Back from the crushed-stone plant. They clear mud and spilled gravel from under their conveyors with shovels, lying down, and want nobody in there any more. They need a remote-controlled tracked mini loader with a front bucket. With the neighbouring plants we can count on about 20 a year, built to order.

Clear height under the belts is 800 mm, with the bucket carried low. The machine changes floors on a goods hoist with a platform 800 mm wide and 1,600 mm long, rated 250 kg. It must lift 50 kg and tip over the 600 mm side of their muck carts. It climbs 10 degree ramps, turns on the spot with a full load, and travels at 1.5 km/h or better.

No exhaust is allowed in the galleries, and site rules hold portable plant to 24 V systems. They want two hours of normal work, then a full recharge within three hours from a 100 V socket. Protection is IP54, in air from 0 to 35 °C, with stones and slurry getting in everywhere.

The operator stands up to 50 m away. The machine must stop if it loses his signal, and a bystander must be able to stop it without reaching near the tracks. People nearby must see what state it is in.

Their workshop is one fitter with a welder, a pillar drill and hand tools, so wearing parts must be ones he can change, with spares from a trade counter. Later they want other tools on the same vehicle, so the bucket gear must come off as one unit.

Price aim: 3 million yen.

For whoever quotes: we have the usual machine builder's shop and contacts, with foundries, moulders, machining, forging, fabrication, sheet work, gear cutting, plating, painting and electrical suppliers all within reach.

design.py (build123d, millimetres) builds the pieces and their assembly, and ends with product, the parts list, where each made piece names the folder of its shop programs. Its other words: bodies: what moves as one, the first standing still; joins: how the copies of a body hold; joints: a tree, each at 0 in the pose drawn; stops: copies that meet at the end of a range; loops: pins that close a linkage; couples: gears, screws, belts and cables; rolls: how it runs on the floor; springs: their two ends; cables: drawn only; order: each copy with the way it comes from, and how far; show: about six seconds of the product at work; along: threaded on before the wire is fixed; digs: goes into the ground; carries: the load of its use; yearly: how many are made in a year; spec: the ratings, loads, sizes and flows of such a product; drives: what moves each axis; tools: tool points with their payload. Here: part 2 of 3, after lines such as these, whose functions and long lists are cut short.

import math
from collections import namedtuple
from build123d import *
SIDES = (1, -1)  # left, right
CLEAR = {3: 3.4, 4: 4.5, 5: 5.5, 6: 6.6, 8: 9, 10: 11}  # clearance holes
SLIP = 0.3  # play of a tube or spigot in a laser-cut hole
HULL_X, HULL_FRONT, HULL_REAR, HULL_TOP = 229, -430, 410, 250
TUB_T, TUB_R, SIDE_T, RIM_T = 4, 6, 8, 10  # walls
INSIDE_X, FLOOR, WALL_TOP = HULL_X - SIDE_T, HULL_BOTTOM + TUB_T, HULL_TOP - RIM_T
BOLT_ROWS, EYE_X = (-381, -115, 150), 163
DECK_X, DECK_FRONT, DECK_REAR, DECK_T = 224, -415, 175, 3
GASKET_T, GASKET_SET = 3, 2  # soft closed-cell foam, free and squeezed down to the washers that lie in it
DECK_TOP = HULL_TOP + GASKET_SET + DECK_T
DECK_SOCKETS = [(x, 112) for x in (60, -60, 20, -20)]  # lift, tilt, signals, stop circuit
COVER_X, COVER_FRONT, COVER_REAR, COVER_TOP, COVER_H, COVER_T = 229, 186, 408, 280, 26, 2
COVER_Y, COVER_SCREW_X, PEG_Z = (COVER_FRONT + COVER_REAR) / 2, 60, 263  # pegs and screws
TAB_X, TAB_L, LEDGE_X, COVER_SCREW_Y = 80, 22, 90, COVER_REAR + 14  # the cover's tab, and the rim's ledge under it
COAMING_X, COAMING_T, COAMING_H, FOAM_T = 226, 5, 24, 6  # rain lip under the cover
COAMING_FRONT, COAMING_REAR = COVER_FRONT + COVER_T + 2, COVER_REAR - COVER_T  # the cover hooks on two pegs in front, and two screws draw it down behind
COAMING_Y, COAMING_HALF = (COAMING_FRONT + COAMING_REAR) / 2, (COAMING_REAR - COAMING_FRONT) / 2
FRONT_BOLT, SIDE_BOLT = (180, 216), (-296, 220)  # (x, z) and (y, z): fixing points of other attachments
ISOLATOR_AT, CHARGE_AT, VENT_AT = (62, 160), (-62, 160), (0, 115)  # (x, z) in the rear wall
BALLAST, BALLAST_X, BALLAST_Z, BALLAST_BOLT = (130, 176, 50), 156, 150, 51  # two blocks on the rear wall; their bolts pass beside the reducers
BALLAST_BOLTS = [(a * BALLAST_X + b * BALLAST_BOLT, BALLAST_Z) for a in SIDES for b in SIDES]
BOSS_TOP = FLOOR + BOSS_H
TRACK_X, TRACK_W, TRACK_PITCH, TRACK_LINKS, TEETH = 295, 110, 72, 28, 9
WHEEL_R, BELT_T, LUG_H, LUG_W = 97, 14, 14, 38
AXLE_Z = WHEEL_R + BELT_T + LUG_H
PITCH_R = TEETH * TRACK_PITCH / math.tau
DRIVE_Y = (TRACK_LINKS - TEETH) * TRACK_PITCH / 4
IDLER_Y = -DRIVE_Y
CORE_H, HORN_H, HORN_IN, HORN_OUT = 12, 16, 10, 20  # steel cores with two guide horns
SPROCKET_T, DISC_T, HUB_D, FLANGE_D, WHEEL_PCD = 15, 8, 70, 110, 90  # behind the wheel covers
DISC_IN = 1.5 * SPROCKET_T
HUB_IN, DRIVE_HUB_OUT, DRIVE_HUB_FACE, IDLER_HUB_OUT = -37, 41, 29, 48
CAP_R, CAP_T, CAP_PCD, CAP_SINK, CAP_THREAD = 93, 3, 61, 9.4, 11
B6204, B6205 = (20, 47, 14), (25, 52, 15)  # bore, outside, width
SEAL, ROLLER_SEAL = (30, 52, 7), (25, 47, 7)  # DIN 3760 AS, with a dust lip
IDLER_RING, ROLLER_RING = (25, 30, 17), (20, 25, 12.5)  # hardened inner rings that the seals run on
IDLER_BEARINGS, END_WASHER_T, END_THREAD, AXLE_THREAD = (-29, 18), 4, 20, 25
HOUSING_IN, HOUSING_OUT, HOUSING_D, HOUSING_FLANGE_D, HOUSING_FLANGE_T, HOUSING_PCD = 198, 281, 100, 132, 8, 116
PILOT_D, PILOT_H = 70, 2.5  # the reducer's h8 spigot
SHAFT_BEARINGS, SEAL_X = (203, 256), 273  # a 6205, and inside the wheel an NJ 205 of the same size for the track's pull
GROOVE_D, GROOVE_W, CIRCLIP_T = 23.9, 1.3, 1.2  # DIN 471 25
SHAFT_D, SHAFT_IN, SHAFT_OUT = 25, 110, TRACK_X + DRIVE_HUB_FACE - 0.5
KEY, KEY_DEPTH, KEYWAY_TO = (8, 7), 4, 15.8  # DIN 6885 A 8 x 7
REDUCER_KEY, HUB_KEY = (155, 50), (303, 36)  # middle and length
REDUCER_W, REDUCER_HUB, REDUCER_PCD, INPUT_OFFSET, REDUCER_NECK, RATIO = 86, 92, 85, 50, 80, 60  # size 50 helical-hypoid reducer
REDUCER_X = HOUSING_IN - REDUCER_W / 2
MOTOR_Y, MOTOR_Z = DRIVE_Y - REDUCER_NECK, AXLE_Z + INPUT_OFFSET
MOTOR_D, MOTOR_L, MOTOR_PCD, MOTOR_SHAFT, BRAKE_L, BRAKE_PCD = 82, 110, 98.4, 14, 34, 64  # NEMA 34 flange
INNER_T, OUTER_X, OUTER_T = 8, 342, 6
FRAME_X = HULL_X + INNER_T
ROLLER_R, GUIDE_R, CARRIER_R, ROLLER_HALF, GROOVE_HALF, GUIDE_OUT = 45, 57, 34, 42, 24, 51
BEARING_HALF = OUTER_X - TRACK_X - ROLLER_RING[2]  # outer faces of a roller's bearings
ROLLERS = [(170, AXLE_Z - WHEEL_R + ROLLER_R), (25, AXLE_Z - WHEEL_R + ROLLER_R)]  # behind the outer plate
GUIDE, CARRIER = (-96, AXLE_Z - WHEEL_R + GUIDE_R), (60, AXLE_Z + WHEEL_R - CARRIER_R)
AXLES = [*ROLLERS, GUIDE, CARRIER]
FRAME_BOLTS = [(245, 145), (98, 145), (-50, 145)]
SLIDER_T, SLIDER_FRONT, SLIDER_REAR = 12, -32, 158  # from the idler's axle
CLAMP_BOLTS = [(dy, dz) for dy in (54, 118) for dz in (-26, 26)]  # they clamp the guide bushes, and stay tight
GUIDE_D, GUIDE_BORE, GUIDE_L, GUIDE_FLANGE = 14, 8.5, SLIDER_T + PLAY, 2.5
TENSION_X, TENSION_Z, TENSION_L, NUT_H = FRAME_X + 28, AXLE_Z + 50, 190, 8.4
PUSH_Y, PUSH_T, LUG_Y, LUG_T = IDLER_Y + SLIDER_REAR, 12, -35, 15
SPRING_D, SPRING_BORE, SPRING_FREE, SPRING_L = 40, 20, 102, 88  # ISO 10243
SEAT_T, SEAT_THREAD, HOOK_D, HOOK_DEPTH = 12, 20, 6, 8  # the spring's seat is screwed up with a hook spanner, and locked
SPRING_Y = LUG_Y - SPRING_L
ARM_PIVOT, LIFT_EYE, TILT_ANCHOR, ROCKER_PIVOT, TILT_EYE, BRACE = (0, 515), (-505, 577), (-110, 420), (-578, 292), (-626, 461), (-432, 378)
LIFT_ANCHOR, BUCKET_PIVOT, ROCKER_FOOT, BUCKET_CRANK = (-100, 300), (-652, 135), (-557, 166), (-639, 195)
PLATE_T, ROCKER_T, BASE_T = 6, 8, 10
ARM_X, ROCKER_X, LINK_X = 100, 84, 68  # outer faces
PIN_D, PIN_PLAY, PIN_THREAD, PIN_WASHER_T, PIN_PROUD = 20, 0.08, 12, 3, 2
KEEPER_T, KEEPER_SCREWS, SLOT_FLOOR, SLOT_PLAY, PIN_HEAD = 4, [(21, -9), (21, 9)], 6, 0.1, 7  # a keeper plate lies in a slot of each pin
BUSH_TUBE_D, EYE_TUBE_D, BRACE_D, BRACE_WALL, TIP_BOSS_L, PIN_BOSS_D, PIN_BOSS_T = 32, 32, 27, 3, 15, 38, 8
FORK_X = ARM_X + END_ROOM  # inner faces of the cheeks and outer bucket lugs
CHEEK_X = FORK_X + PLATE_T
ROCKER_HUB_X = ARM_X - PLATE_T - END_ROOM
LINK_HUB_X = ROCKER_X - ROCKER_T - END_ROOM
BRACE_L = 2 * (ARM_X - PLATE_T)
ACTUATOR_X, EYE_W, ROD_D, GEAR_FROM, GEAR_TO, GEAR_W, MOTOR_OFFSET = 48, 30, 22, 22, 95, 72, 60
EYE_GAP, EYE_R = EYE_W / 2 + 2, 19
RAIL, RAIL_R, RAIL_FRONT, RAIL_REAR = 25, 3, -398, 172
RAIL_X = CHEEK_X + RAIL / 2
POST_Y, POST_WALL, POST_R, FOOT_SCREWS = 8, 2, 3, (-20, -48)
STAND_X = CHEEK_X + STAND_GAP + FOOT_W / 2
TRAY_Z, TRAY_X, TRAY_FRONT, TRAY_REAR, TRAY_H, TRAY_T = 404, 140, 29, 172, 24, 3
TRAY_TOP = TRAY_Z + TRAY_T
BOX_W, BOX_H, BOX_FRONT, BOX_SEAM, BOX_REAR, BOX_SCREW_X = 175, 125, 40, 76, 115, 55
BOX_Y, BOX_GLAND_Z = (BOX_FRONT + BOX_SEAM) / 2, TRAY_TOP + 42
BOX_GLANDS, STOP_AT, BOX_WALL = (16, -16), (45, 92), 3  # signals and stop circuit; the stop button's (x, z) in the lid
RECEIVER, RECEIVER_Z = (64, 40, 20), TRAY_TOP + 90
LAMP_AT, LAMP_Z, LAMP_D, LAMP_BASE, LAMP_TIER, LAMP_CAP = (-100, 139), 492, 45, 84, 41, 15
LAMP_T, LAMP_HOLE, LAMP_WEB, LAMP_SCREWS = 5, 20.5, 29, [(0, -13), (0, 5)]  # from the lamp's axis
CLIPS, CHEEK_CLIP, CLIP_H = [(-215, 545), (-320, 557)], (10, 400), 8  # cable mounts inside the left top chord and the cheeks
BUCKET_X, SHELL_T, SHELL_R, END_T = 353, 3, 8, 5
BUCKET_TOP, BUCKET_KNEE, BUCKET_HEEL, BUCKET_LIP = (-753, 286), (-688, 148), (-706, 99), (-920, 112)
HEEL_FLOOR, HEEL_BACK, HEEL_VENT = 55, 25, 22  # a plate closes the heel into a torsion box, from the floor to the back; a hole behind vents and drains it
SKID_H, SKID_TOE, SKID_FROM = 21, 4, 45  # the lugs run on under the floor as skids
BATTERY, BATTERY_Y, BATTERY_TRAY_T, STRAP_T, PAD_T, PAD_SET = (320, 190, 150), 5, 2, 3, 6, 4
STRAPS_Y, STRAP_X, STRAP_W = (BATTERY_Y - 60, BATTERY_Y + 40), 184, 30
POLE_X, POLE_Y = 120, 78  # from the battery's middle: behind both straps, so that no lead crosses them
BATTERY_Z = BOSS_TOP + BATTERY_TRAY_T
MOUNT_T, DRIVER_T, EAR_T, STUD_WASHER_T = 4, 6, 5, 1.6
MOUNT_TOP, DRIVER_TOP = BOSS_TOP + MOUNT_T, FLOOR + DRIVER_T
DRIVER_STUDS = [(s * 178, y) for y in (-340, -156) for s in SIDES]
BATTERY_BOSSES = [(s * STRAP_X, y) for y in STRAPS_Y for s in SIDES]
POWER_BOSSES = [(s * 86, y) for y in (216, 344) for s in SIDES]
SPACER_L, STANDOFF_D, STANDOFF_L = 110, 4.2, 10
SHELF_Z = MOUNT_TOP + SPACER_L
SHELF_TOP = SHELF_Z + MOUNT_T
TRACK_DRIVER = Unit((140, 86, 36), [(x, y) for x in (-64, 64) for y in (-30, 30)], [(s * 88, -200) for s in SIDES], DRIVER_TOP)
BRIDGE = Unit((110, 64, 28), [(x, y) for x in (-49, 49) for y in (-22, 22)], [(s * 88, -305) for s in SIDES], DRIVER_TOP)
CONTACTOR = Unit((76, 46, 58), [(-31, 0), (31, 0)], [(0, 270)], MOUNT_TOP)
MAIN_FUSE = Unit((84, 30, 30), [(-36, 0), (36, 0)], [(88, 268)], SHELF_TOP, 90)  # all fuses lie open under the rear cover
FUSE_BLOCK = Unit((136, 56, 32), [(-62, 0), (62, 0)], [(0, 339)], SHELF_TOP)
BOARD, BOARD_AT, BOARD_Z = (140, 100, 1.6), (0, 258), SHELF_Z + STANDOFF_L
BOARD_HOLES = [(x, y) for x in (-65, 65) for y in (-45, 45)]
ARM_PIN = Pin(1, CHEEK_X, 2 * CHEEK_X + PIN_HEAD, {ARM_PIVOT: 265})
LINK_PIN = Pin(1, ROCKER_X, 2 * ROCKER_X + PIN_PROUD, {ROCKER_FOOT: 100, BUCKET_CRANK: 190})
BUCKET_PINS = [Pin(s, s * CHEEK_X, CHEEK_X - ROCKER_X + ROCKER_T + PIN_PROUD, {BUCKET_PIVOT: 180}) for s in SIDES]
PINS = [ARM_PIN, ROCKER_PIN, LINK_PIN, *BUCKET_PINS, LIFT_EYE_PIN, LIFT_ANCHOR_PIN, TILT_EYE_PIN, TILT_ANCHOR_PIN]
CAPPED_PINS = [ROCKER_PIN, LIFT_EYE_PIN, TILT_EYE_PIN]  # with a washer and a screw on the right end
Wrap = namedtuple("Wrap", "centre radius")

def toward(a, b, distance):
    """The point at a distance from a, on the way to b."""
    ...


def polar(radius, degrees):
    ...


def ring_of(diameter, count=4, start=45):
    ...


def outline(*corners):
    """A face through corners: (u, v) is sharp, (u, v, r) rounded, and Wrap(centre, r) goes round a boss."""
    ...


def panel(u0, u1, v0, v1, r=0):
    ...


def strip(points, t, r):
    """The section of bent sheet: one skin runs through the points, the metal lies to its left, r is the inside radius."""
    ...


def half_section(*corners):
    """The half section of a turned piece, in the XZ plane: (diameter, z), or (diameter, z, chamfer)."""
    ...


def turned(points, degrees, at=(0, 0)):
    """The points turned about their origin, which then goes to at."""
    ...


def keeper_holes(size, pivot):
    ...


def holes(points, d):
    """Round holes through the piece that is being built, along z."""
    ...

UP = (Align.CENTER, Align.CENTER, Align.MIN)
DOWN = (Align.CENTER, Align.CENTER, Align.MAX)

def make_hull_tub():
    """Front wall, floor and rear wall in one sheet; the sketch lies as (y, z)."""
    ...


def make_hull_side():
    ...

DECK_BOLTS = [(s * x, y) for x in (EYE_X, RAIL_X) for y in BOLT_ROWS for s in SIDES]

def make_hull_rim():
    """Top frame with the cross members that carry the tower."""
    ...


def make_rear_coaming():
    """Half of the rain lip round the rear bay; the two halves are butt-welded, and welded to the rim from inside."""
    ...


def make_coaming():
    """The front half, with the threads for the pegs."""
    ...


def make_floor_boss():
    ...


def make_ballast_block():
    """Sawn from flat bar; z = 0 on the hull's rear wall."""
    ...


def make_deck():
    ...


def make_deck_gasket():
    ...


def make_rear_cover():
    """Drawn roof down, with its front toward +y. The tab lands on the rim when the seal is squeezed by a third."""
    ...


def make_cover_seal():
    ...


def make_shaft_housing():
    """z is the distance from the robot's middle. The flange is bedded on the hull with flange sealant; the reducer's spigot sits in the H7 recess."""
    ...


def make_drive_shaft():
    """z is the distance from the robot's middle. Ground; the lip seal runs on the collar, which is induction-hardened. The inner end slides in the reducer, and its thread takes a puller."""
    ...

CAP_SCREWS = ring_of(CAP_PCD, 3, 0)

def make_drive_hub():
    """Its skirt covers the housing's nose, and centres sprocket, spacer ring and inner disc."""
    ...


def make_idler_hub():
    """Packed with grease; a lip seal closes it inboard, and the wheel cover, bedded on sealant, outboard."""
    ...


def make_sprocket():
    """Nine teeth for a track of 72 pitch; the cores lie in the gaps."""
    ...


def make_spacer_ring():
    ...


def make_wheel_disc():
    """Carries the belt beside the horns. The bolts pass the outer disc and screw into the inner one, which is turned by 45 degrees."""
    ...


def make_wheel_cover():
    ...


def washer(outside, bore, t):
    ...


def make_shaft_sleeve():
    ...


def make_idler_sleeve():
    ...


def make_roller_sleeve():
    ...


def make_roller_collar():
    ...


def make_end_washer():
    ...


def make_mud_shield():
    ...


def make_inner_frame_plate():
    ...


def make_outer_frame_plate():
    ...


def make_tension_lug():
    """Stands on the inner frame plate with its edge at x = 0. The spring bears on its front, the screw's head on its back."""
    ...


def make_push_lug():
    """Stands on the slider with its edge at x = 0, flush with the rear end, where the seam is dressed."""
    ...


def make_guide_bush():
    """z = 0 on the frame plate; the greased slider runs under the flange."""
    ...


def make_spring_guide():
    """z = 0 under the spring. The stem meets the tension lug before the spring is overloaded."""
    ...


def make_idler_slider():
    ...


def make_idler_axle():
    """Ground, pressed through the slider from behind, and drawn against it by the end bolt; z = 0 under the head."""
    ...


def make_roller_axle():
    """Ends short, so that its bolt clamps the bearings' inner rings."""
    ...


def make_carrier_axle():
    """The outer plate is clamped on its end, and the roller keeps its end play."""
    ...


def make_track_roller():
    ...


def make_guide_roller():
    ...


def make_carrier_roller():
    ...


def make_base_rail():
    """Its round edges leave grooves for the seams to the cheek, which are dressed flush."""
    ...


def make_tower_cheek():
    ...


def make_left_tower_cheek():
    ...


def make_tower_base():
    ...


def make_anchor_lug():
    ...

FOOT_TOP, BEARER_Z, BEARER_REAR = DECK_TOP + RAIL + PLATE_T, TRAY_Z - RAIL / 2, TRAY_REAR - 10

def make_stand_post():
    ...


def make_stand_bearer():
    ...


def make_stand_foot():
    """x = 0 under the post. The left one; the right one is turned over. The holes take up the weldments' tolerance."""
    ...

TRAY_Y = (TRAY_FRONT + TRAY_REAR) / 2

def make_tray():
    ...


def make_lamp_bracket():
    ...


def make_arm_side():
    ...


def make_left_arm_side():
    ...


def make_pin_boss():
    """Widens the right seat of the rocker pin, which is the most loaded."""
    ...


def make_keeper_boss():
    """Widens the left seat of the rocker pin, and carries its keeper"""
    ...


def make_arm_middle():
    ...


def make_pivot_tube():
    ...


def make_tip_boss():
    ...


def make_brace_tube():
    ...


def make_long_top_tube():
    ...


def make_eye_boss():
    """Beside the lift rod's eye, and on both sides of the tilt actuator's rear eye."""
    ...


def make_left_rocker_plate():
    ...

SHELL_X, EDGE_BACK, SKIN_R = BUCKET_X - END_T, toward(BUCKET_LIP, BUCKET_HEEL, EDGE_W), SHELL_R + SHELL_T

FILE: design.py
def inside_bucket(a, b, distance):
    """The point on the shell's inner face, at a distance from a along the outer skin from a to b, which has the metal on its left."""
    return Vector(*toward(a, b, distance)) + Vector(0, 0, 1).cross(Vector(*b) - Vector(*a)).normalized() * SHELL_T


HEEL_FROM = inside_bucket(BUCKET_LIP, BUCKET_HEEL, math.dist(BUCKET_LIP, BUCKET_HEEL) - HEEL_FLOOR)
HEEL_WAY = inside_bucket(BUCKET_KNEE, BUCKET_TOP, HEEL_BACK) - HEEL_FROM


def make_heel_plate():
    """Its lower edge lies along x at y = 0."""
    with BuildPart() as plate:
        extrude(panel(-SHELL_X, SHELL_X, 0, HEEL_WAY.length), SHELL_T)
    return plate.part


def lug_foot(reach):
    """Corners of a lug from the bucket's back, round the heel to the cutting edge, and back along the skid."""
    toe = toward(BUCKET_LIP, BUCKET_HEEL, SKID_FROM)
    return [toward(BUCKET_KNEE, BUCKET_TOP, reach), (*BUCKET_KNEE, SKIN_R), (*BUCKET_HEEL, SKIN_R), toe, (toe[0], toe[1] - SKID_TOE, 2), (BUCKET_HEEL[0] + 15, BUCKET_HEEL[1] - SKID_H, 40)]


def make_inner_bucket_lug():
    with BuildPart() as lug:
        extrude(outline(*lug_foot(110), Wrap(BUCKET_PIVOT, 21), Wrap(BUCKET_CRANK, 20)), ROCKER_T)
        holes([BUCKET_PIVOT, BUCKET_CRANK], PIN_D)
        holes(keeper_holes(LINK_PIN, BUCKET_CRANK), 6)
    return lug.part


def make_outer_bucket_lug():
    with BuildPart() as lug:
        extrude(outline(*lug_foot(60), Wrap(BUCKET_PIVOT, 22)), PLATE_T)
        holes([BUCKET_PIVOT], PIN_D)
        holes(keeper_holes(BUCKET_PINS[0], BUCKET_PIVOT), 6)
    return lug.part


# Carriers of the electrics

def make_battery_tray():
    y = BATTERY[1] / 2 + 1.5 + BATTERY_TRAY_T
    with BuildPart() as tray:
        extrude(Plane.YZ * strip([(-y, 25), (-y, 0), (y, 0), (y, 25)], BATTERY_TRAY_T, BATTERY_TRAY_T), STRAP_X + 14, both=True)
        holes([(x, y - BATTERY_Y) for x, y in BATTERY_BOSSES], CLEAR[6])
    return tray.part


def make_battery_strap():
    leg, top, foot = BATTERY[0] / 2 + 1.5, BATTERY[2] + PAD_SET, STRAP_X + 14
    with BuildPart() as strap:
        extrude(Plane.XZ * strip([(-foot, 0), (-leg, 0), (-leg, top), (leg, top), (leg, 0), (foot, 0)], STRAP_T, STRAP_T), STRAP_W / 2, both=True)
        holes([(s * STRAP_X, 0) for s in SIDES], CLEAR[6])
    return strap.part


def make_battery_pad():
    with BuildPart() as pad:
        extrude(panel(-145, 145, -STRAP_W / 2, STRAP_W / 2, 3), PAD_T)
    return pad.part


def unit_screws(*units):
    return [at for unit in units for place in unit.places for at in turned(unit.holes, unit.turn, place)]


def make_driver_plate():
    """Bedded on the floor with thermal paste: it leads the drivers' heat into the hull's skin."""
    with BuildPart() as plate:
        extrude(panel(-190, 190, -352, -144, 6), DRIVER_T)
        holes(DRIVER_STUDS, 8.5)  # clear of the studs' flanges
        holes(unit_screws(TRACK_DRIVER, BRIDGE), 4)
    return plate.part


def make_power_plate():
    with BuildPart() as plate:
        extrude(panel(-97, 97, 204, 356, 6), MOUNT_T)
        holes(POWER_BOSSES, CLEAR[6])
        holes(unit_screws(CONTACTOR), 4)
    return plate.part


BOARD_POSTS = [(BOARD_AT[0] + u, BOARD_AT[1] + v) for u, v in BOARD_HOLES]


def make_board_shelf():
    with BuildPart() as shelf:
        extrude(panel(-105, 105, 204, 369, 6), MOUNT_T)
        holes(POWER_BOSSES, CLEAR[6])
        holes(BOARD_POSTS, STANDOFF_D)  # for M3 clinch standoffs
        holes(unit_screws(MAIN_FUSE, FUSE_BLOCK), 4)
    return shelf.part


def make_controller_board():
    with BuildPart() as board:
        extrude(panel(-BOARD[0] / 2, BOARD[0] / 2, -BOARD[1] / 2, BOARD[1] / 2), BOARD[2])
        holes(BOARD_HOLES, 3.2)
    return board.part


# Bought units, with their outer and mounting sizes; terminals, leads and the seals of panel parts are left out

def along_track(s):
    """The belt's inner face at s along the pitch line from the rearmost point: x along the belt, y outward."""
    quarter, run = PITCH_R * math.pi / 2, DRIVE_Y - IDLER_Y
    laps, s = divmod(s, 2 * quarter + run)
    angle = math.degrees((min(s, quarter) + max(s - quarter - run, 0)) / PITCH_R)
    return Rot(0, 0, 180 * laps) * Pos(DRIVE_Y - min(max(s - quarter, 0), run), 0) * Rot(0, 0, angle - 90) * Pos(0, WHEEL_R)


def make_track():
    top = BELT_T + LUG_H
    lug = outline((-16, BELT_T - 3), (16, BELT_T - 3), (7, top - 0.2), (-7, top - 0.2))
    core = outline((-13, 2), (-7, -CORE_H), (7, -CORE_H), (13, 2))
    horn = outline((-17, 3), (-8, -HORN_H), (8, -HORN_H), (17, 3))
    links = [k * TRACK_PITCH for k in range(TRACK_LINKS)]
    with BuildPart() as track:
        with BuildSketch():
            SlotCenterToCenter(DRIVE_Y - IDLER_Y, 2 * (WHEEL_R + BELT_T))
            SlotCenterToCenter(DRIVE_Y - IDLER_Y, 2 * WHEEL_R, mode=Mode.SUBTRACT)
        extrude(amount=TRACK_W / 2, both=True)
        for row, phase in ((-1, 14), (1, 14 + TRACK_PITCH / 2)):  # two staggered rows
            extrude([along_track(s + phase) * Pos(0, 0, row * (TRACK_W - LUG_W) / 2) * lug for s in links], LUG_W / 2, both=True)
        extrude([along_track(s) * Pos(0, 0, row * (HORN_IN + HORN_OUT) / 2) * horn for s in links for row in SIDES], (HORN_OUT - HORN_IN) / 2, both=True)
        extrude([along_track(s) * core for s in links], HORN_IN, both=True)
    return track.part


INPUT_AXIS = Plane((-REDUCER_NECK, INPUT_OFFSET, 0), x_dir=(0, 1, 0), z_dir=(1, 0, 0))


def make_reducer_case():
    """Output along z, motor flange toward -x."""
    with BuildPart() as case:
        extrude(panel(-60, 60, -60, 84, 14), REDUCER_W / 2 - 5, both=True)
        Cylinder(HOUSING_D / 2, REDUCER_W)
        Cylinder(PILOT_D / 2, REDUCER_W + 2 * PILOT_H)
        extrude(INPUT_AXIS * panel(-43, 43, -43, 43, 6), 12)
        with Locations(INPUT_AXIS):
            Cylinder(30, 30, align=UP)
            Cylinder(73 / 2, 3, align=UP, mode=Mode.SUBTRACT)
            Cylinder(20.1 / 2, 14, align=UP, mode=Mode.SUBTRACT)
            with Locations((0, 0, 13.9)):
                Cylinder(22.1 / 2, 86.2, align=UP, mode=Mode.SUBTRACT)
            with Locations(*ring_of(MOTOR_PCD)):
                Cylinder(6 / 2, 12, align=UP, mode=Mode.SUBTRACT)
        Cylinder(41, 26.4, mode=Mode.SUBTRACT)
        holes([(0, 0)], 40.1)
        with Locations(*[(u, v, s * REDUCER_W / 2) for u, v in ring_of(REDUCER_PCD) for s in SIDES]):
            Cylinder(8 / 2, 2 * 15, mode=Mode.SUBTRACT)
    return case.part


def make_reducer_wheel():
    with BuildPart() as wheel:
        Cylinder(40 / 2, REDUCER_HUB)
        Cylinder(38.7, 26)
        holes([(0, 0)], SHAFT_D)
        extrude(panel(0, KEYWAY_TO, -KEY[0] / 2, KEY[0] / 2), REDUCER_HUB, both=True, mode=Mode.SUBTRACT)
    return wheel.part


def make_reducer_pinion():
    """z = 0 at the motor flange; hollow input with a 5 mm keyway. The gear stages between it and the wheel are left out."""
    with BuildPart() as pinion:
        revolve(half_section((MOTOR_SHAFT, 4), (20, 4), (20, 14), (22, 14), (22, 100), (0, 100), (0, 36), (MOTOR_SHAFT, 36)), Axis.Z)
        extrude(panel(0, 9.3, -2.5, 2.5), 36, mode=Mode.SUBTRACT)
    return pinion.part


def make_motor_stator():
    """Shaft along +z, flange face at z = 0, lead outlet toward +y."""
    with BuildPart() as stator:
        revolve(half_section((14.1, 2.5), (73, 2.5), (73, 0), (MOTOR_D, 0), (MOTOR_D, -MOTOR_L, 1), (14.1, -MOTOR_L), (14.1, 14.8 - MOTOR_L), (46, 14.8 - MOTOR_L), (46, -14.8), (14.1, -14.8)), Axis.Z)
        with BuildSketch():
            RectangleRounded(86, 86, 6)
            Circle(20, mode=Mode.SUBTRACT)
        extrude(amount=-10)
        with Locations((0, MOTOR_D / 2, -95)):
            Cylinder(8, 16, rotation=(90, 0, 0))
        holes(ring_of(MOTOR_PCD), CLEAR[6])
        with Locations(*[(u, v, -MOTOR_L) for u, v in ring_of(BRAKE_PCD, 3, 30)]):
            Cylinder(4 / 2, 9, align=UP, mode=Mode.SUBTRACT)
    return stator.part


def make_motor_rotor():
    tail = -MOTOR_L - 20
    with BuildPart() as rotor:
        revolve(half_section((0, 33), (MOTOR_SHAFT, 33, 0.5), (MOTOR_SHAFT, -15), (45, -15), (45, 15 - MOTOR_L), (MOTOR_SHAFT, 15 - MOTOR_L), (MOTOR_SHAFT, tail, 0.5), (0, tail)), Axis.Z)
        for z, length in ((8, 22), (tail + 2, 14)):  # keys
            extrude(Plane.XY.offset(z) * panel(0, 9, -2.5, 2.5), length)
    return rotor.part


def make_brake_body():
    """Its face on the motor's tail at z = 0."""
    with BuildPart() as body:
        revolve(half_section((26, 0), (76, 0), (76, -BRAKE_L, 1), (0, -BRAKE_L), (0, -22), (26, -22), (26, -12.2), (52, -12.2), (52, -5.8), (26, -5.8)), Axis.Z)
        holes(ring_of(BRAKE_PCD, 3, 30), CLEAR[4])
    return body.part


def make_brake_disc():
    with BuildPart() as disc:
        revolve(half_section((MOTOR_SHAFT, -2), (25.9, -2), (25.9, -6), (51, -6), (51, -12), (25.9, -12), (25.9, -19), (MOTOR_SHAFT, -19)), Axis.Z)
        extrude(panel(0, 9.3, -2.5, 2.5), -20, mode=Mode.SUBTRACT)
    return disc.part


def key(length):
    with BuildPart() as piece:
        with BuildSketch(Plane.YZ):
            SlotOverall(length, KEY[0], rotation=90)
        extrude(amount=KEY[1])
    return piece.part


def circlip(groove):
    with BuildPart() as clip:
        with BuildSketch():
            with Locations((-0.5, 0)):
                Circle(groove / 2 + 2.5)
            with Locations((groove / 2 + 2, 0)):
                RectangleRounded(4.8, 11, 2)
                Rectangle(10, 2, mode=Mode.SUBTRACT)
            Circle(groove / 2, mode=Mode.SUBTRACT)
        extrude(amount=CIRCLIP_T)
        holes([(groove / 2 + 2, s * 3.2) for s in SIDES], 2)
    return clip.part


def lip_seal(size):
    """Its closed face, toward the dirt, lies at the top."""
    bore, outside, width = size
    with BuildPart() as seal:
        revolve(half_section((outside, 0), (outside, width), (bore + 2, width), (bore, width - 1), (bore, 1), (bore + 5, 1), (bore + 5, width - 2), (outside - 4, width - 2), (outside - 4, 0)), Axis.Z)
    return seal.part


def make_actuator_gear_housing():
    """The rear eye's pin lies along x at the origin, the rod goes along z, the motor lies toward +y."""
    with BuildPart() as housing:
        extrude(Plane.XY.offset(GEAR_FROM) * outline(Wrap((0, 0), GEAR_W / 2), Wrap((0, MOTOR_OFFSET), GEAR_W / 2)), GEAR_TO - GEAR_FROM)
        fillet(housing.edges().group_by(Axis.Z)[0] + housing.edges().group_by(Axis.Z)[-1], 6)
        extrude(Plane.YZ * outline((EYE_R, GEAR_FROM), (-EYE_R, GEAR_FROM), Wrap((0, 0), EYE_R)), EYE_W / 2, both=True)
        with Locations((0, MOTOR_OFFSET, GEAR_TO)):
            Cylinder(29, 120, align=UP)
        fillet(housing.edges().group_by(Axis.Z)[-1], 8)
        Cylinder(PIN_D / 2, EYE_W, rotation=(0, 90, 0), mode=Mode.SUBTRACT)
    return housing.part


def actuator_tube(end):
    """The ribbed extrusion with its wiper cap."""
    with BuildPart() as body:
        extrude(Plane.XY.offset(GEAR_TO) * panel(-24, 24, -27, 27, 5), end - GEAR_TO)
        for x in (-7, 7):
            extrude(Plane.XY.offset(GEAR_TO) * panel(x - 2, x + 2, -27, -23), end - GEAR_TO, mode=Mode.SUBTRACT)
        with Locations((0, 0, end)):
            Cylinder(19, 14, align=UP)
        with Locations((0, 0, GEAR_TO + 4)):
            Cylinder((ROD_D + 0.1) / 2, end, align=UP, mode=Mode.SUBTRACT)
    return body.part


def actuator_rod(shut):
    """The eye's pin lies along x at the origin."""
    tail = GEAR_TO + 4 - shut
    with BuildPart() as rod:
        revolve(half_section((0, tail), (ROD_D, tail), (ROD_D, -26), (EYE_W, -26, 2), (EYE_W, 22, 1.5), (0, 22)), Axis.Z)
        Cylinder(PIN_D / 2, 2 * EYE_W, rotation=(0, 90, 0), mode=Mode.SUBTRACT)
    return rod.part


def make_battery():
    with BuildPart() as battery:
        Box(*BATTERY, align=UP)
        fillet(battery.edges(), 5)
        with Locations(*[(s * POLE_X, POLE_Y, BATTERY[2]) for s in SIDES]):  # plus on the left
            Cylinder(10, 6, align=UP)
    return battery.part


def boxed(unit):
    """A flanged unit with a terminal strip on top."""
    length, width, height = unit.size
    with BuildPart() as case:
        extrude(panel(-length / 2, length / 2, -width / 2, width / 2, 3), EAR_T)
        extrude(panel(13 - length / 2, length / 2 - 13, -width / 2, width / 2, 3), height - 8)
        extrude(panel(16 - length / 2, length / 2 - 16, -7, 7), height)
        holes(unit.holes, CLEAR[4])
    return case.part


def make_stop_button():
    """For a 22 mm panel hole; the panel's face is z = 0."""
    with BuildPart() as button:
        revolve(half_section((0, -42), (20, -42), (20, -16), (22, -16), (22, 0), (30, 0), (30, 8), (20, 8), (20, 16), (40, 16), (40, 29, 5), (0, 29)), Axis.Z)
    return button.part


def panel_unit(*front):
    """A square flange on a body for a 28 mm hole."""
    with BuildPart() as unit:
        extrude(panel(-23, 23, -23, 23, 5), EAR_T)
        revolve(half_section((0, -38), (27.5, -38), (27.5, EAR_T), *front), Axis.Z)
        holes(ring_of(48), CLEAR[4])
    return unit.part


def make_isolator():
    with BuildPart() as switch:
        add(panel_unit((34, EAR_T), (34, 14, 1), (0, 14)))
        extrude(Plane.XY.offset(14) * panel(-4, 4, -17, 17, 3), 12)
    return switch.part


def make_charge_socket():
    return panel_unit((32, EAR_T), (32, 20, 2), (0, 20))


def make_vent():
    with BuildPart() as vent:
        revolve(half_section((0, -8), (12, -8), (12, 0), (17, 0), (17, 7, 2), (0, 7)), Axis.Z)
    return vent.part


def make_deck_socket():
    with BuildPart() as socket:
        revolve(half_section((0, -14), (20, -14), (20, 0), (28, 0), (28, 3), (20, 3), (20, 14), (0, 14)), Axis.Z)
    return socket.part


def make_deck_plug():
    with BuildPart() as plug:
        revolve(half_section((20, 4), (26, 4, 1), (26, 20, 1), (20, 20), (20, 38), (13, 46), (0, 46), (0, 14), (20, 14)), Axis.Z)
    return plug.part


def make_radio_box():
    """Stands on z = 0; open toward +y, with M4 bosses for the lid."""
    x, depth = BOX_W / 2, BOX_SEAM - BOX_FRONT
    with BuildPart() as box:
        extrude(Plane.XZ * panel(-x, x, 0, BOX_H, 8), depth / 2, both=True)
        extrude(Plane.XZ.offset(depth / 2 - BOX_WALL) * box_room(), -depth, mode=Mode.SUBTRACT)
        with Locations(*[(s * BOX_SCREW_X, 0, 0) for s in SIDES]):
            Cylinder(6, 13, align=UP)
            Cylinder(5 / 2, 10, align=UP, mode=Mode.SUBTRACT)
        with Locations(*[(u, 0, 0) for u in BOX_GLANDS]):
            Cylinder((16 + SLIP) / 2, BOX_WALL + 1, align=UP, mode=Mode.SUBTRACT)
        with Locations((-x, 0, BOX_GLAND_Z - TRAY_TOP)):
            Cylinder((12 + SLIP) / 2, 8, rotation=(0, 90, 0), mode=Mode.SUBTRACT)
        with Locations(*[(u, depth / 2, v) for u, v in LID_SCREWS]):
            Cylinder(4 / 2, 2 * 14, rotation=(90, 0, 0), mode=Mode.SUBTRACT)
    return box.part


LID_SCREWS = [(s * (BOX_W / 2 - 9), z) for z in (9, BOX_H - 9) for s in SIDES]


def box_room():
    x, w, c = BOX_W / 2, BOX_WALL, 16
    return outline((c - x, w), (x - c, w), (x - c, c), (x - w, c), (x - w, BOX_H - c), (x - c, BOX_H - c), (x - c, BOX_H - w), (c - x, BOX_H - w), (c - x, BOX_H - c), (w - x, BOX_H - c), (w - x, c), (c - x, c))


def make_radio_box_lid():
    """Its rim at y = 0."""
    x, depth = BOX_W / 2, BOX_REAR - BOX_SEAM
    with BuildPart() as lid:
        extrude(Plane.XZ * panel(-x, x, 0, BOX_H, 8), -depth)
        chamfer(lid.edges().group_by(Axis.Y)[0] + lid.edges().group_by(Axis.Y)[-1], 2)
        extrude(Plane.XZ * box_room(), BOX_WALL - depth, mode=Mode.SUBTRACT)
        with Locations((STOP_AT[0], depth, STOP_AT[1])):
            Cylinder((22 + SLIP) / 2, 4 * BOX_WALL, rotation=(90, 0, 0), mode=Mode.SUBTRACT)
        with Locations(*[Plane((u, depth, v), z_dir=(0, 1, 0)) for u, v in LID_SCREWS]):
            CounterBoreHole(CLEAR[4] / 2, 4.5, depth - 6)
    return lid.part


def make_receiver():
    with BuildPart() as receiver:
        extrude(panel(-RECEIVER[0] / 2, RECEIVER[0] / 2, -RECEIVER[1] / 2, RECEIVER[1] / 2, 3), RECEIVER[2])
    return receiver.part


def make_lamp_base():
    with BuildPart() as base:
        revolve(half_section((10, -12), (20, -12), (20, 0), (LAMP_D, 0, 1), (LAMP_D, LAMP_BASE, 0.5), (4, LAMP_BASE), (4, LAMP_BASE - 12), (0, LAMP_BASE - 12), (0, 10), (10, 10)), Axis.Z)
    return base.part


def make_lamp_tier():
    with BuildPart() as tier:
        revolve(half_section((CLEAR[4], 0), (LAMP_D, 0, 0.5), (LAMP_D, LAMP_TIER, 0.5), (CLEAR[4], LAMP_TIER)), Axis.Z)
    return tier.part


def make_lamp_cap():
    """With the centre screw that holds the tiers together."""
    with BuildPart() as cap:
        revolve(half_section(*shank(4, 3 * LAMP_TIER + 10), (LAMP_D, 0, 0.5), (LAMP_D, LAMP_CAP, 2), (0, LAMP_CAP)), Axis.Z)
    return cap.part


def make_cable_mount():
    """A steel saddle with its foot on z = 0. The tie that holds the cable is drawn as a closed eye along x."""
    with BuildPart() as mount:
        extrude(panel(-14, 14, -12, 12, 3), 3)
        extrude(Plane.YZ * outline((-9, 1), (9, 1), Wrap((0, CLIP_H), 6.5)), 5, both=True)
        with Locations((0, 0, CLIP_H)):
            Cylinder(4.5, 10, rotation=(0, 90, 0), mode=Mode.SUBTRACT)
    return mount.part


def make_eye_bolt():
    with BuildPart() as eye:
        revolve(half_section(*shank(10, 18), (20, 0), (20, 3), (12, 7), (0, 7)), Axis.Z)
        with Locations((0, 0, 21)):
            Torus(16.5, 4, rotation=(90, 0, 0))
    return eye.part


def make_grease_nipple():
    with BuildPart() as nipple:
        revolve(half_section((0, -4), (6, -4), (6, 0), (6, 3), (4, 5), (4, 6.5), (6.5, 8), (6.5, 9), (4, 11), (0, 11)), Axis.Z)
        with BuildSketch():
            RegularPolygon(7 / 2, 6, major_radius=False)
        extrude(amount=3)
    return nipple.part


def make_floor_stud():
    with BuildPart() as stud:
        revolve(half_section((0, 0), (7.5, 0), (7.5, 1), (6, 1), (6, 16, 0.6), (0, 16)), Axis.Z)
    return stud.part


def make_hex_spacer():
    with BuildPart() as spacer:
        with BuildSketch():
            RegularPolygon(10 / 2, 6, major_radius=False)
        extrude(amount=SPACER_L)
        Cylinder(6 / 2, 12, align=DOWN)
        with Locations((0, 0, SPACER_L)):
            Cylinder(6 / 2, 14, align=DOWN, mode=Mode.SUBTRACT)
    return spacer.part


# Standard parts

def shank(d, length):
    return [(0, -length), (d, -length, 0.6), (d, 0)]


def socket_screw(d, length, head, key):
    """head: its corners from the shank up to the axis."""
    top = head[-1][1]
    with BuildPart() as screw:
        revolve(half_section(*shank(d, length), *head), Axis.Z)
        with BuildSketch(Plane.XY.offset(top)):
            RegularPolygon(key / 2, 6, major_radius=False)
        extrude(amount=-0.55 * top, mode=Mode.SUBTRACT)
    return screw.part


def cap_screw(d, length):
    across, key = {3: (5.5, 2.5), 4: (7, 3), 5: (8.5, 4), 6: (10, 5), 8: (13, 6), 10: (16, 8)}[d]
    return socket_screw(d, length, [(across, 0), (across, d, d / 10), (0, d)], key)


def button_screw(d, length):
    across, high, key = {5: (9.5, 2.75, 3), 6: (10.5, 3.3, 4)}[d]
    return socket_screw(d, length, [(across, 0), (across, 0.5), (0.8 * across, 0.6 * high), (0.5 * across, high), (0, high)], key)


def hexagon(across, height, bore=0):
    with BuildPart() as nut:
        with BuildSketch():
            RegularPolygon(across / 2, 6, major_radius=False)
        extrude(amount=height)
        if bore:
            holes([(0, 0)], bore)
    return nut.part


def hex_bolt(d, length):
    with BuildPart() as bolt:
        revolve(half_section(*shank(d, length), (0, 0)), Axis.Z)
        add(hexagon(*{8: (13, 5.3), 10: (16, 6.4)}[d]))
    return bolt.part


def make_hatch_peg():
    """Set screw M5 x 10."""
    with BuildPart() as peg:
        revolve(half_section(*shank(5, 10), (0, 0)), Axis.Z)
        with BuildSketch():
            RegularPolygon(2.5 / 2, 6, major_radius=False)
        extrude(amount=-3, mode=Mode.SUBTRACT)
    return peg.part


def make_cover_screw():
    """Countersunk M5 x 12."""
    with BuildPart() as screw:
        revolve(half_section((0, -12), (5, -12, 0.5), (5, -2.2), (9.3, -0.05), (9.3, 0), (0, 0)), Axis.Z)
        Box(5, 1, 4, mode=Mode.SUBTRACT)
        Box(1, 5, 4, mode=Mode.SUBTRACT)
    return screw.part


def gland(d, across, high):
    with BuildPart() as piece:
        revolve(half_section((d / 2, -8), (d, -8), (d, 0), (d - 1, 0), (d - 1, 5.5), (across + 2, 5.5), (across + 2, high, 3), (d / 2, high)), Axis.Z)
        add(hexagon(across, 3.5, d / 2))
    return piece.part


def inner_ring(size):
    return washer(size[0] + 8.6, size[0], size[2])


def outer_ring(size):
    return washer(size[1], size[0] + 8.7, size[2])


# Places

def upright(x, y=0, z=0):
    """A sketch drawn as (y, z), or a piece along z, stood up at x and growing toward +x."""
    return Plane.YZ.location * Pos(y, z, x)


def pair(inner, t, y=0, z=0):
    """A left and a right plate, t thick, with their inner faces at x = +inner and -inner."""
    return [upright(inner, y, z), upright(-inner - t, y, z)]


def outward(s, x, y, z):
    """On side s at x from the middle, the piece's z pointing away from the middle."""
    return Plane((s * x, y, z), x_dir=(0, 1, 0), z_dir=(s, 0, 0)).location


def inward(s, x, y, z):
    return outward(s, x, y, z) * Rot(180, 0, 0)


def facing(way, x, y, z):
    """The piece's z along +y (way 1) or -y (way -1)."""
    return Plane((x, y, z), x_dir=(-way, 0, 0), z_dir=(0, way, 0)).location


def hanging(x, y, z):
    return Pos(x, y, z) * Rot(180, 0, 0)


def actuator_at(s, anchor, eye):
    """Origin at the rear eye, z toward the rod's eye; the motor lies above on the left and below on the right."""
    return Plane((s * ACTUATOR_X, *anchor), x_dir=(s, 0, 0), z_dir=(0, eye[0] - anchor[0], eye[1] - anchor[1])).location

def pin_places(size):
    """On the face that carries the keeper: z looks out of it, x toward the keeper."""
    return [Plane((size.x, *at), x_dir=(0, *polar(1, way)), z_dir=(size.side, 0, 0)).location for at, way in size.pivots.items()]


def unit_places(unit):
    return [Pos(*at, unit.z) * Rot(0, 0, unit.turn) for at in unit.places]


def lug_places(x, y):
    return [Plane((s * x, y, TENSION_Z), x_dir=(s, 0, 0), z_dir=(0, 1, 0)).location for s in SIDES]


drives = [outward(s, TRACK_X, DRIVE_Y, AXLE_Z) for s in SIDES]
idlers = [outward(s, TRACK_X, IDLER_Y, AXLE_Z) for s in SIDES]
shafts = [outward(s, 0, DRIVE_Y, AXLE_Z) for s in SIDES]
wheels = drives + idlers
wheel_ends = [w * Pos(0, 0, DRIVE_HUB_OUT) for w in drives] + [w * Pos(0, 0, IDLER_HUB_OUT) for w in idlers]
shaft_ends = [w * Pos(0, 0, DRIVE_HUB_FACE) for w in drives] + [w * Pos(0, 0, IDLER_BEARINGS[1] + B6205[2]) for w in idlers]
big_bearings = [w * Pos(0, 0, SHAFT_BEARINGS[0]) for w in shafts] + [w * Pos(0, 0, u) for w in idlers for u in IDLER_BEARINGS]
rollers = [outward(s, TRACK_X, *at) for s in SIDES for at in AXLES[:3]]
small_bearings = [w * Pos(0, 0, u) for w in rollers for u in (-BEARING_HALF, BEARING_HALF - B6204[2])]
roller_ends = [w * Rot(a, 0, 0) for w in rollers for a in (180, 0)]
clamps = [outward(s, FRAME_X, IDLER_Y + u, AXLE_Z + v) for s in SIDES for u, v in CLAMP_BOLTS]
tensioners = [facing(1, s * TENSION_X, 0, TENSION_Z) for s in SIDES]
plugs = [facing(-1, s * FRONT_BOLT[0], HULL_FRONT, FRONT_BOLT[1]) for s in SIDES]
ballast_bolts = [facing(1, x, HULL_REAR, z) for x, z in BALLAST_BOLTS]
motors = [facing(1, s * REDUCER_X, MOTOR_Y, MOTOR_Z) for s in SIDES]
isolator, charge_socket, vent = (facing(1, x, HULL_REAR, z) for x, z in (ISOLATOR_AT, CHARGE_AT, VENT_AT))
stop_button = facing(1, STOP_AT[0], BOX_REAR, TRAY_TOP + STOP_AT[1])
lift, tilt = actuator_at(1, LIFT_ANCHOR, LIFT_EYE), actuator_at(-1, TILT_ANCHOR, TILT_EYE)
LIFT_L, TILT_L = math.dist(LIFT_ANCHOR, LIFT_EYE), math.dist(TILT_ANCHOR, TILT_EYE)
keepers = [place for size in PINS for place in pin_places(size)]
pin_ends = [pin_places(size)[0] * hanging(0, 0, -size.reach) for size in CAPPED_PINS]
bushes = [outward(s, x, *at) for x, at in ((ARM_X, ARM_PIVOT), (ARM_X, BUCKET_PIVOT), (ROCKER_HUB_X, ROCKER_PIVOT), (LINK_HUB_X, ROCKER_FOOT), (LINK_HUB_X, BUCKET_CRANK)) for s in SIDES]
greased = [upright(0, *ROCKER_PIVOT), upright(0, *ROCKER_FOOT) * Rot(0, 0, -90), upright(0, *BUCKET_CRANK) * Rot(0, 0, -30)]
nipples = [keepers[0] * hanging(0, 0, -ARM_PIN.reach), *[p * Pos(BUSH_TUBE_D / 2, 0, 0) * Rot(0, 90, 0) for p in greased], *[pin_places(size)[0] * Pos(0, 0, PIN_HEAD) for size in BUCKET_PINS]]
heel_plate = Pos(0, HEEL_FROM.X, HEEL_FROM.Y) * Rot(math.degrees(math.atan2(HEEL_WAY.Y, HEEL_WAY.X)), 0, 0)
cutting_edge = Pos(0, *BUCKET_LIP) * Rot(math.degrees(math.atan2(BUCKET_HEEL[1] - BUCKET_LIP[1], BUCKET_HEEL[0] - BUCKET_LIP[0])), 0, 0)
lamp = Pos(*LAMP_AT, LAMP_Z)


def copies(shape, places):
    return [place * shape for place in places]


def pinned(shape, *sizes):
    return [place * shape for size in sizes for place in pin_places(size)]


if __name__ == "__main__":
    gear_housing, tier = make_actuator_gear_housing(), make_lamp_tier()
    assembly = Compound(children=[
        Location() * make_hull_tub(),  # Hull tub-1
        *copies(make_hull_side(), pair(INSIDE_X, SIDE_T)),  # Hull side
        Pos(0, 0, WALL_TOP) * make_hull_rim(),  # Hull rim-1
        Pos(0, COAMING_Y, HULL_TOP) * Rot(0, 0, 180) * make_coaming(),  # Coaming-1
        Pos(0, COAMING_Y, HULL_TOP) * make_rear_coaming(),  # Rear coaming-1
        *copies(make_floor_boss(), [Pos(x, y, FLOOR) for x, y in BATTERY_BOSSES + POWER_BOSSES]),  # Floor boss
        *copies(make_floor_stud(), [Pos(*at, FLOOR) for at in DRIVER_STUDS]),  # Floor stud
        Pos(0, 0, HULL_TOP) * make_deck_gasket(),  # Deck gasket-1
        *copies(washer(20, 10.5, GASKET_SET), [Pos(*at, HULL_TOP) for at in DECK_BOLTS]),  # Deck spacer
        Pos(0, 0, DECK_TOP - DECK_T) * make_deck(),  # Deck-1
        *copies(make_eye_bolt(), [Pos(s * EYE_X, y, DECK_TOP) for y in BOLT_ROWS[::2] for s in SIDES]),  # Eye bolt
        *copies(hex_bolt(10, 16), [Pos(s * EYE_X, BOLT_ROWS[1], DECK_TOP) for s in SIDES]),  # Deck bolt
        hanging(0, COVER_Y, COVER_TOP) * make_rear_cover(),  # Rear cover-1
        hanging(0, COAMING_Y, COVER_TOP - COVER_T) * make_cover_seal(),  # Cover seal-1
        *copies(button_screw(5, 12), [Pos(s * COVER_SCREW_X, COVER_SCREW_Y, HULL_TOP + COVER_T) for s in SIDES]),  # Hatch screw
        *copies(make_hatch_peg(), [facing(1, s * COVER_SCREW_X, COAMING_FRONT + COAMING_T, PEG_Z) for s in SIDES]),  # Hatch peg
        *copies(hex_bolt(10, 16), [p * Pos(0, 0, 2) for p in plugs]),  # Attachment bolt
        *copies(hex_bolt(8, 10), [outward(s, HULL_X, *SIDE_BOLT) for s in SIDES]),  # Side bolt
        *copies(hexagon(17, 8, 10), [p * Pos(0, 0, -TUB_T - 8) for p in plugs + ballast_bolts]),  # Weld nut
        *copies(washer(20, 10.5, 2), plugs),  # Washer
        *copies(make_ballast_block(), [facing(1, s * BALLAST_X, HULL_REAR, BALLAST_Z) for s in SIDES]),  # Ballast block
        *copies(hex_bolt(10, 65), [p * Pos(0, 0, BALLAST[2]) for p in ballast_bolts]),  # Ballast bolt

        *copies(make_shaft_housing(), shafts),  # Shaft housing
        *copies(cap_screw(8, 16), [w * Pos(u, v, HULL_X + HOUSING_FLANGE_T) for w in shafts for u, v in ring_of(HOUSING_PCD)]),  # Housing screw
        *copies(cap_screw(8, 50), [w * Pos(u, v, HULL_X + HOUSING_FLANGE_T) for w in shafts for u, v in ring_of(REDUCER_PCD)]),  # Reducer screw
        *copies(make_drive_shaft(), shafts),  # Drive shaft
        *copies(key(REDUCER_KEY[1]), [w * Pos(SHAFT_D / 2 - KEY_DEPTH, 0, REDUCER_KEY[0]) for w in shafts]),  # Key
        *copies(key(HUB_KEY[1]), [w * Pos(SHAFT_D / 2 - KEY_DEPTH, 0, HUB_KEY[0]) for w in shafts]),  # Hub key
        *copies(lip_seal(SEAL), [w * Pos(0, 0, SEAL_X) for w in shafts] + [w * hanging(0, 0, HUB_IN + SEAL[2]) for w in idlers]),  # Shaft seal
        *copies(inner_ring(B6205), big_bearings),  # Wheel bearing inner
        *copies(outer_ring(B6205), big_bearings),  # Wheel bearing outer
        *copies(inner_ring(B6205), [w * Pos(0, 0, SHAFT_BEARINGS[1]) for w in shafts]),  # Drive bearing inner
        *copies(outer_ring(B6205), [w * Pos(0, 0, SHAFT_BEARINGS[1]) for w in shafts]),  # Drive bearing outer
        *copies(circlip(GROOVE_D), [w * Pos(0, 0, SHAFT_BEARINGS[0] - CIRCLIP_T) for w in shafts]),  # Circlip
        *copies(make_shaft_sleeve(), [w * Pos(0, 0, SHAFT_BEARINGS[0] + B6205[2]) for w in shafts]),  # Shaft sleeve
        *copies(make_end_washer(), shaft_ends),  # End washer
        *copies(hex_bolt(10, 20), [p * Pos(0, 0, END_WASHER_T) for p in shaft_ends]),  # End bolt
        *copies(make_reducer_case(), [upright(s * REDUCER_X, DRIVE_Y, AXLE_Z) for s in SIDES]),  # Reducer case
        *copies(make_reducer_wheel(), [upright(s * REDUCER_X, DRIVE_Y, AXLE_Z) for s in SIDES]),  # Reducer wheel
        *copies(make_reducer_pinion(), motors),  # Reducer pinion
        *copies(make_motor_stator(), motors),  # Motor stator
        *copies(make_motor_rotor(), motors),  # Motor rotor
        *copies(cap_screw(6, 20), [m * Pos(u, v, -10) * Rot(180, 0, 0) for m in motors for u, v in ring_of(MOTOR_PCD)]),  # Motor screw
        *copies(make_brake_body(), [m * Pos(0, 0, -MOTOR_L) for m in motors]),  # Brake body
        *copies(make_brake_disc(), [m * Pos(0, 0, -MOTOR_L) for m in motors]),  # Brake disc
        *copies(cap_screw(4, 40), [m * Pos(u, v, -MOTOR_L - BRAKE_L) * Rot(180, 0, 0) for m in motors for u, v in ring_of(BRAKE_PCD, 3, 30)]),  # Brake screw

        *copies(make_drive_hub(), drives),  # Drive hub
        *copies(make_sprocket(), [w * Pos(0, 0, -SPROCKET_T / 2) for w in drives]),  # Sprocket
        *copies(make_spacer_ring(), [w * Pos(0, 0, -DISC_IN) for w in drives]),  # Spacer ring
        *copies(make_idler_hub(), idlers),  # Idler hub
        *copies(make_wheel_disc(), [w * p for w in wheels for p in (Pos(0, 0, -DISC_IN - DISC_T) * Rot(0, 0, 45), Pos(0, 0, DISC_IN))]),  # Wheel disc
        *copies(cap_screw(8, 65), [w * Pos(u, v, DISC_IN + DISC_T) for w in wheels for u, v in ring_of(WHEEL_PCD)]),  # Wheel screw
        *copies(make_wheel_cover(), wheel_ends),  # Wheel cover
        *copies(make_cover_screw(), [w * Pos(u, v, CAP_T) for w in wheel_ends for u, v in CAP_SCREWS]),  # Cover screw
        *copies(make_track(), [upright(s * TRACK_X, 0, AXLE_Z) for s in SIDES]),  # Track

        *copies(make_inner_frame_plate(), pair(HULL_X, INNER_T)),  # Inner frame plate
        *copies(hex_bolt(8, 16), [outward(s, FRAME_X, *at) for s in SIDES for at in FRAME_BOLTS]),  # Frame bolt
        *copies(make_tension_lug(), lug_places(FRAME_X, LUG_Y)),  # Tension lug
        *copies(make_push_lug(), lug_places(FRAME_X + SLIDER_T, PUSH_Y - PUSH_T)),  # Push lug
        *copies(hex_bolt(10, TENSION_L), [p * Pos(0, 0, LUG_Y + LUG_T) for p in tensioners]),  # Tension screw
        *copies(hexagon(16, NUT_H, 10), [p * Pos(0, 0, PUSH_Y) for p in tensioners]),  # Lock nut
        *copies(hexagon(16, NUT_H, 10), [p * Pos(0, 0, SPRING_Y - SEAT_T - NUT_H) for p in tensioners]),  # Spring nut
        *copies(make_spring_guide(), [p * Pos(0, 0, SPRING_Y) for p in tensioners]),  # Spring guide
        *copies(washer(SPRING_D, SPRING_BORE, SPRING_L), [p * Pos(0, 0, SPRING_Y) for p in tensioners]),  # Recoil spring
        *copies(make_idler_slider(), pair(FRAME_X, SLIDER_T, IDLER_Y, AXLE_Z)),  # Idler slider
        *copies(make_guide_bush(), clamps),  # Guide bush
        *copies(hex_bolt(8, 30), [p * Pos(0, 0, GUIDE_L + GUIDE_FLANGE) for p in clamps]),  # Clamp bolt
        *copies(make_idler_axle(), [outward(s, FRAME_X, IDLER_Y, AXLE_Z) for s in SIDES]),  # Idler axle
        *copies(make_idler_sleeve(), [w * Pos(0, 0, IDLER_BEARINGS[0] + B6205[2]) for w in idlers]),  # Idler sleeve
        *copies(washer(IDLER_RING[1], IDLER_RING[0], IDLER_RING[2]), [outward(s, FRAME_X + SLIDER_T, IDLER_Y, AXLE_Z) for s in SIDES]),  # Idler seal ring
        *copies(make_roller_axle(), [outward(s, 0, *at) for s in SIDES for at in AXLES[:3]]),  # Roller axle
        *copies(make_carrier_axle(), [outward(s, 0, *CARRIER) for s in SIDES]),  # Carrier axle
        *copies(cap_screw(10, 30), [inward(s, INSIDE_X, *at) for s in SIDES for at in AXLES]),  # Axle screw
        *copies(make_track_roller(), [outward(s, TRACK_X, *at) for s in SIDES for at in ROLLERS]),  # Track roller
        *copies(make_guide_roller(), [upright(s * TRACK_X, *GUIDE) * Rot(90 - 90 * s, 0, 0) for s in SIDES]),  # Guide roller
        *copies(make_carrier_roller(), [outward(s, TRACK_X, *CARRIER) for s in SIDES]),  # Carrier roller
        *copies(inner_ring(B6204), small_bearings),  # Roller bearing inner
        *copies(outer_ring(B6204), small_bearings),  # Roller bearing outer
        *copies(lip_seal(ROLLER_SEAL), [p * Pos(0, 0, ROLLER_HALF - ROLLER_SEAL[2]) for p in roller_ends]),  # Roller seal
        *copies(washer(ROLLER_RING[1], ROLLER_RING[0], ROLLER_RING[2]), [p * Pos(0, 0, BEARING_HALF) for p in roller_ends]),  # Roller seal ring
        *copies(make_roller_sleeve(), [w * Pos(0, 0, B6204[2] - BEARING_HALF) for w in rollers]),  # Roller sleeve
        *copies(make_roller_collar(), [outward(s, TRACK_X + ROLLER_HALF, *CARRIER) for s in SIDES]),  # Roller collar
        *copies(make_mud_shield(), [outward(s, OUTER_X, *GUIDE) for s in SIDES]),  # Mud shield
        *copies(make_outer_frame_plate(), pair(OUTER_X, OUTER_T)),  # Outer frame plate
        *copies(hex_bolt(10, 25), [outward(s, OUTER_X + (END_WASHER_T if at == GUIDE else OUTER_T), *at) for s in SIDES for at in AXLES]),  # Axle bolt

        Pos(0, 0, FLOOR) * make_driver_plate(),  # Driver plate-1
        *copies(washer(12, 6.4, STUD_WASHER_T), [Pos(*at, DRIVER_TOP) for at in DRIVER_STUDS]),  # Plate washer
        *copies(hexagon(10, 5.2, 6), [Pos(*at, DRIVER_TOP + STUD_WASHER_T) for at in DRIVER_STUDS]),  # Plate nut
        *copies(boxed(TRACK_DRIVER), unit_places(TRACK_DRIVER)),  # Track driver
        *copies(boxed(BRIDGE), unit_places(BRIDGE)),  # Actuator driver
        Pos(0, 0, BOSS_TOP) * make_power_plate(),  # Power plate-1
        *copies(boxed(CONTACTOR), unit_places(CONTACTOR)),  # Contactor
        *copies(boxed(MAIN_FUSE), unit_places(MAIN_FUSE)),  # Main fuse
        *copies(boxed(FUSE_BLOCK), unit_places(FUSE_BLOCK)),  # Fuse block
        *copies(cap_screw(4, 10), [Pos(*at, unit.z + EAR_T) for unit in (TRACK_DRIVER, BRIDGE, CONTACTOR, MAIN_FUSE, FUSE_BLOCK) for at in unit_screws(unit)]),  # Unit screw
        *copies(make_hex_spacer(), [Pos(*at, MOUNT_TOP) for at in POWER_BOSSES]),  # Hex spacer
        Pos(0, 0, SHELF_Z) * make_board_shelf(),  # Board shelf-1
        *copies(washer(STANDOFF_D, 3, STANDOFF_L), [Pos(*at, SHELF_Z) for at in BOARD_POSTS]),  # Standoff
        Pos(*BOARD_AT, BOARD_Z) * make_controller_board(),  # Controller board-1
        *copies(cap_screw(3, 6), [Pos(*at, BOARD_Z + BOARD[2]) for at in BOARD_POSTS]),  # Board screw
        Pos(0, BATTERY_Y, BOSS_TOP) * make_battery_tray(),  # Battery tray-1
        Pos(0, BATTERY_Y, BATTERY_Z) * make_battery(),  # Battery-1
        *copies(make_battery_strap(), [Pos(0, y, BATTERY_Z) for y in STRAPS_Y]),  # Battery strap
        *copies(make_battery_pad(), [hanging(0, y, BATTERY_Z + BATTERY[2] + PAD_SET) for y in STRAPS_Y]),  # Battery pad
        *copies(cap_screw(6, 12), [Pos(*at, z) for bosses, z in ((BATTERY_BOSSES, BATTERY_Z + STRAP_T), (POWER_BOSSES, SHELF_TOP)) for at in bosses]),  # Plate screw
        stop_button * make_stop_button(),  # Stop button-1
        stop_button * Pos(0, 0, -BOX_WALL - 6) * washer(29, 22, 6),  # Stop button nut-1
        isolator * make_isolator(),  # Isolator-1
        charge_socket * make_charge_socket(),  # Charge socket-1
        *copies(cap_screw(4, 10), [p * Pos(u, v, EAR_T) for p in (isolator, charge_socket) for u, v in ring_of(48)]),  # Panel screw
        vent * make_vent(),  # Vent-1
        *copies(make_deck_socket(), [Pos(*at, DECK_TOP) for at in DECK_SOCKETS]),  # Deck socket
        *copies(make_deck_plug(), [Pos(*at, DECK_TOP) for at in DECK_SOCKETS]),  # Deck plug
        *copies(hexagon(24, 5, 20), [hanging(*at, DECK_TOP - DECK_T) for at in DECK_SOCKETS] + [hanging(*LAMP_AT, LAMP_Z - LAMP_T)]),  # Panel nut

        *copies(make_base_rail(), [Pos(s * RAIL_X, 0, DECK_TOP) for s in SIDES]),  # Base rail
        *copies(hex_bolt(10, 40), [Pos(s * RAIL_X, y, DECK_TOP + RAIL) for y in BOLT_ROWS for s in SIDES]),  # Tower bolt
        upright(FORK_X) * make_left_tower_cheek(),  # Left tower cheek-1
        upright(-CHEEK_X) * make_tower_cheek(),  # Tower cheek-1
        Pos(0, 0, DECK_TOP) * make_tower_base(),  # Tower base-1
        *copies(make_anchor_lug(), [Pos(ACTUATOR_X, 0, 0) * p for p in pair(EYE_GAP, PLATE_T)]),  # Anchor lug
        *copies(make_stand_foot(), [Pos(STAND_X, 0, DECK_TOP + RAIL), Pos(-STAND_X, 0, FOOT_TOP) * Rot(0, 180, 0)]),  # Stand foot
        *copies(cap_screw(8, 16), [Pos(s * RAIL_X, y, FOOT_TOP) for s in SIDES for y in FOOT_SCREWS]),  # Stand screw
        *copies(make_stand_post(), [Pos(s * STAND_X, POST_Y, FOOT_TOP) * Rot(0, 0, -90) for s in SIDES]),  # Stand post
        *copies(make_stand_bearer(), [facing(-1, s * STAND_X, BEARER_REAR, BEARER_Z) * Rot(0, 0, 90) for s in SIDES]),  # Stand bearer
        Pos(0, TRAY_Y, TRAY_Z) * make_tray(),  # Tray-1
        Pos(0, BOX_Y, TRAY_TOP) * make_radio_box(),  # Radio box-1
        Pos(0, BOX_SEAM, TRAY_TOP) * make_radio_box_lid(),  # Radio box lid-1
        *copies(cap_screw(4, 16), [facing(1, u, BOX_SEAM + 6, TRAY_TOP + v) for u, v in LID_SCREWS]),  # Lid screw
        facing(1, -RECEIVER[0] / 4, BOX_FRONT + BOX_WALL, RECEIVER_Z) * make_receiver(),  # Receiver-1
        *copies(gland(16, 19, 25), [hanging(x, BOX_Y, TRAY_TOP) for x in BOX_GLANDS]),  # Signal gland
        outward(-1, BOX_W / 2, BOX_Y, BOX_GLAND_Z) * gland(12, 15, 22),  # Lamp gland-1
        *copies(hexagon(22, 5, 16), [Pos(x, BOX_Y, TRAY_TOP + BOX_WALL) for x in BOX_GLANDS]),  # Signal gland nut
        inward(-1, BOX_W / 2 - BOX_WALL, BOX_Y, BOX_GLAND_Z) * hexagon(17, 5, 12),  # Lamp gland nut-1
        *copies(button_screw(5, 10), [hanging(s * BOX_SCREW_X, BOX_Y, TRAY_Z) for s in SIDES] + [hanging(LAMP_AT[0] + u, LAMP_AT[1] + v, TRAY_Z) for u, v in LAMP_SCREWS]),  # Tray screw
        Pos(*LAMP_AT, TRAY_TOP) * make_lamp_bracket(),  # Lamp bracket-1
        lamp * make_lamp_base(),  # Lamp base-1
        lamp * Pos(0, 0, LAMP_BASE) * tier,  # Green lamp-1
        lamp * Pos(0, 0, LAMP_BASE + LAMP_TIER) * tier,  # Amber lamp-1
        lamp * Pos(0, 0, LAMP_BASE + 2 * LAMP_TIER) * tier,  # Red lamp-1
        lamp * Pos(0, 0, LAMP_BASE + 3 * LAMP_TIER) * make_lamp_cap(),  # Lamp cap-1

        upright(ARM_X - PLATE_T) * make_left_arm_side(),  # Left arm side-1
        upright(-ARM_X) * make_arm_side(),  # Arm side-1
        keepers[1] * Pos(0, 0, -PIN_BOSS_T) * make_keeper_boss(),  # Keeper boss-1
        outward(-1, ARM_X, *ROCKER_PIVOT) * make_pin_boss(),  # Pin boss-1
        upright(-PLATE_T / 2) * make_arm_middle(),  # Arm middle-1
        upright(-ARM_X, *ARM_PIVOT) * make_pivot_tube(),  # Pivot tube-1
        upright(-BRACE_L / 2, *BRACE) * make_brace_tube(),  # Brace tube-1
        upright(-ARM_X, *LIFT_EYE) * make_long_top_tube(),  # Long top tube-1
        *copies(make_eye_boss(), [upright(ACTUATOR_X + EYE_GAP, *LIFT_EYE), upright(-ARM_X, *TILT_ANCHOR), upright(EYE_GAP - ACTUATOR_X, *TILT_ANCHOR)]),  # Eye boss
        *copies(make_tip_boss(), pair(ARM_X - TIP_BOSS_L, TIP_BOSS_L, *BUCKET_PIVOT)),  # Tip boss
        *copies(make_cable_mount(), [inward(1, ARM_X - PLATE_T, *at) for at in CLIPS] + [inward(s, FORK_X, *CHEEK_CLIP) * Rot(0, 0, 90) for s in SIDES]),  # Cable mount
        upright(ROCKER_X - ROCKER_T) * make_left_rocker_plate(),  # Left rocker plate-1
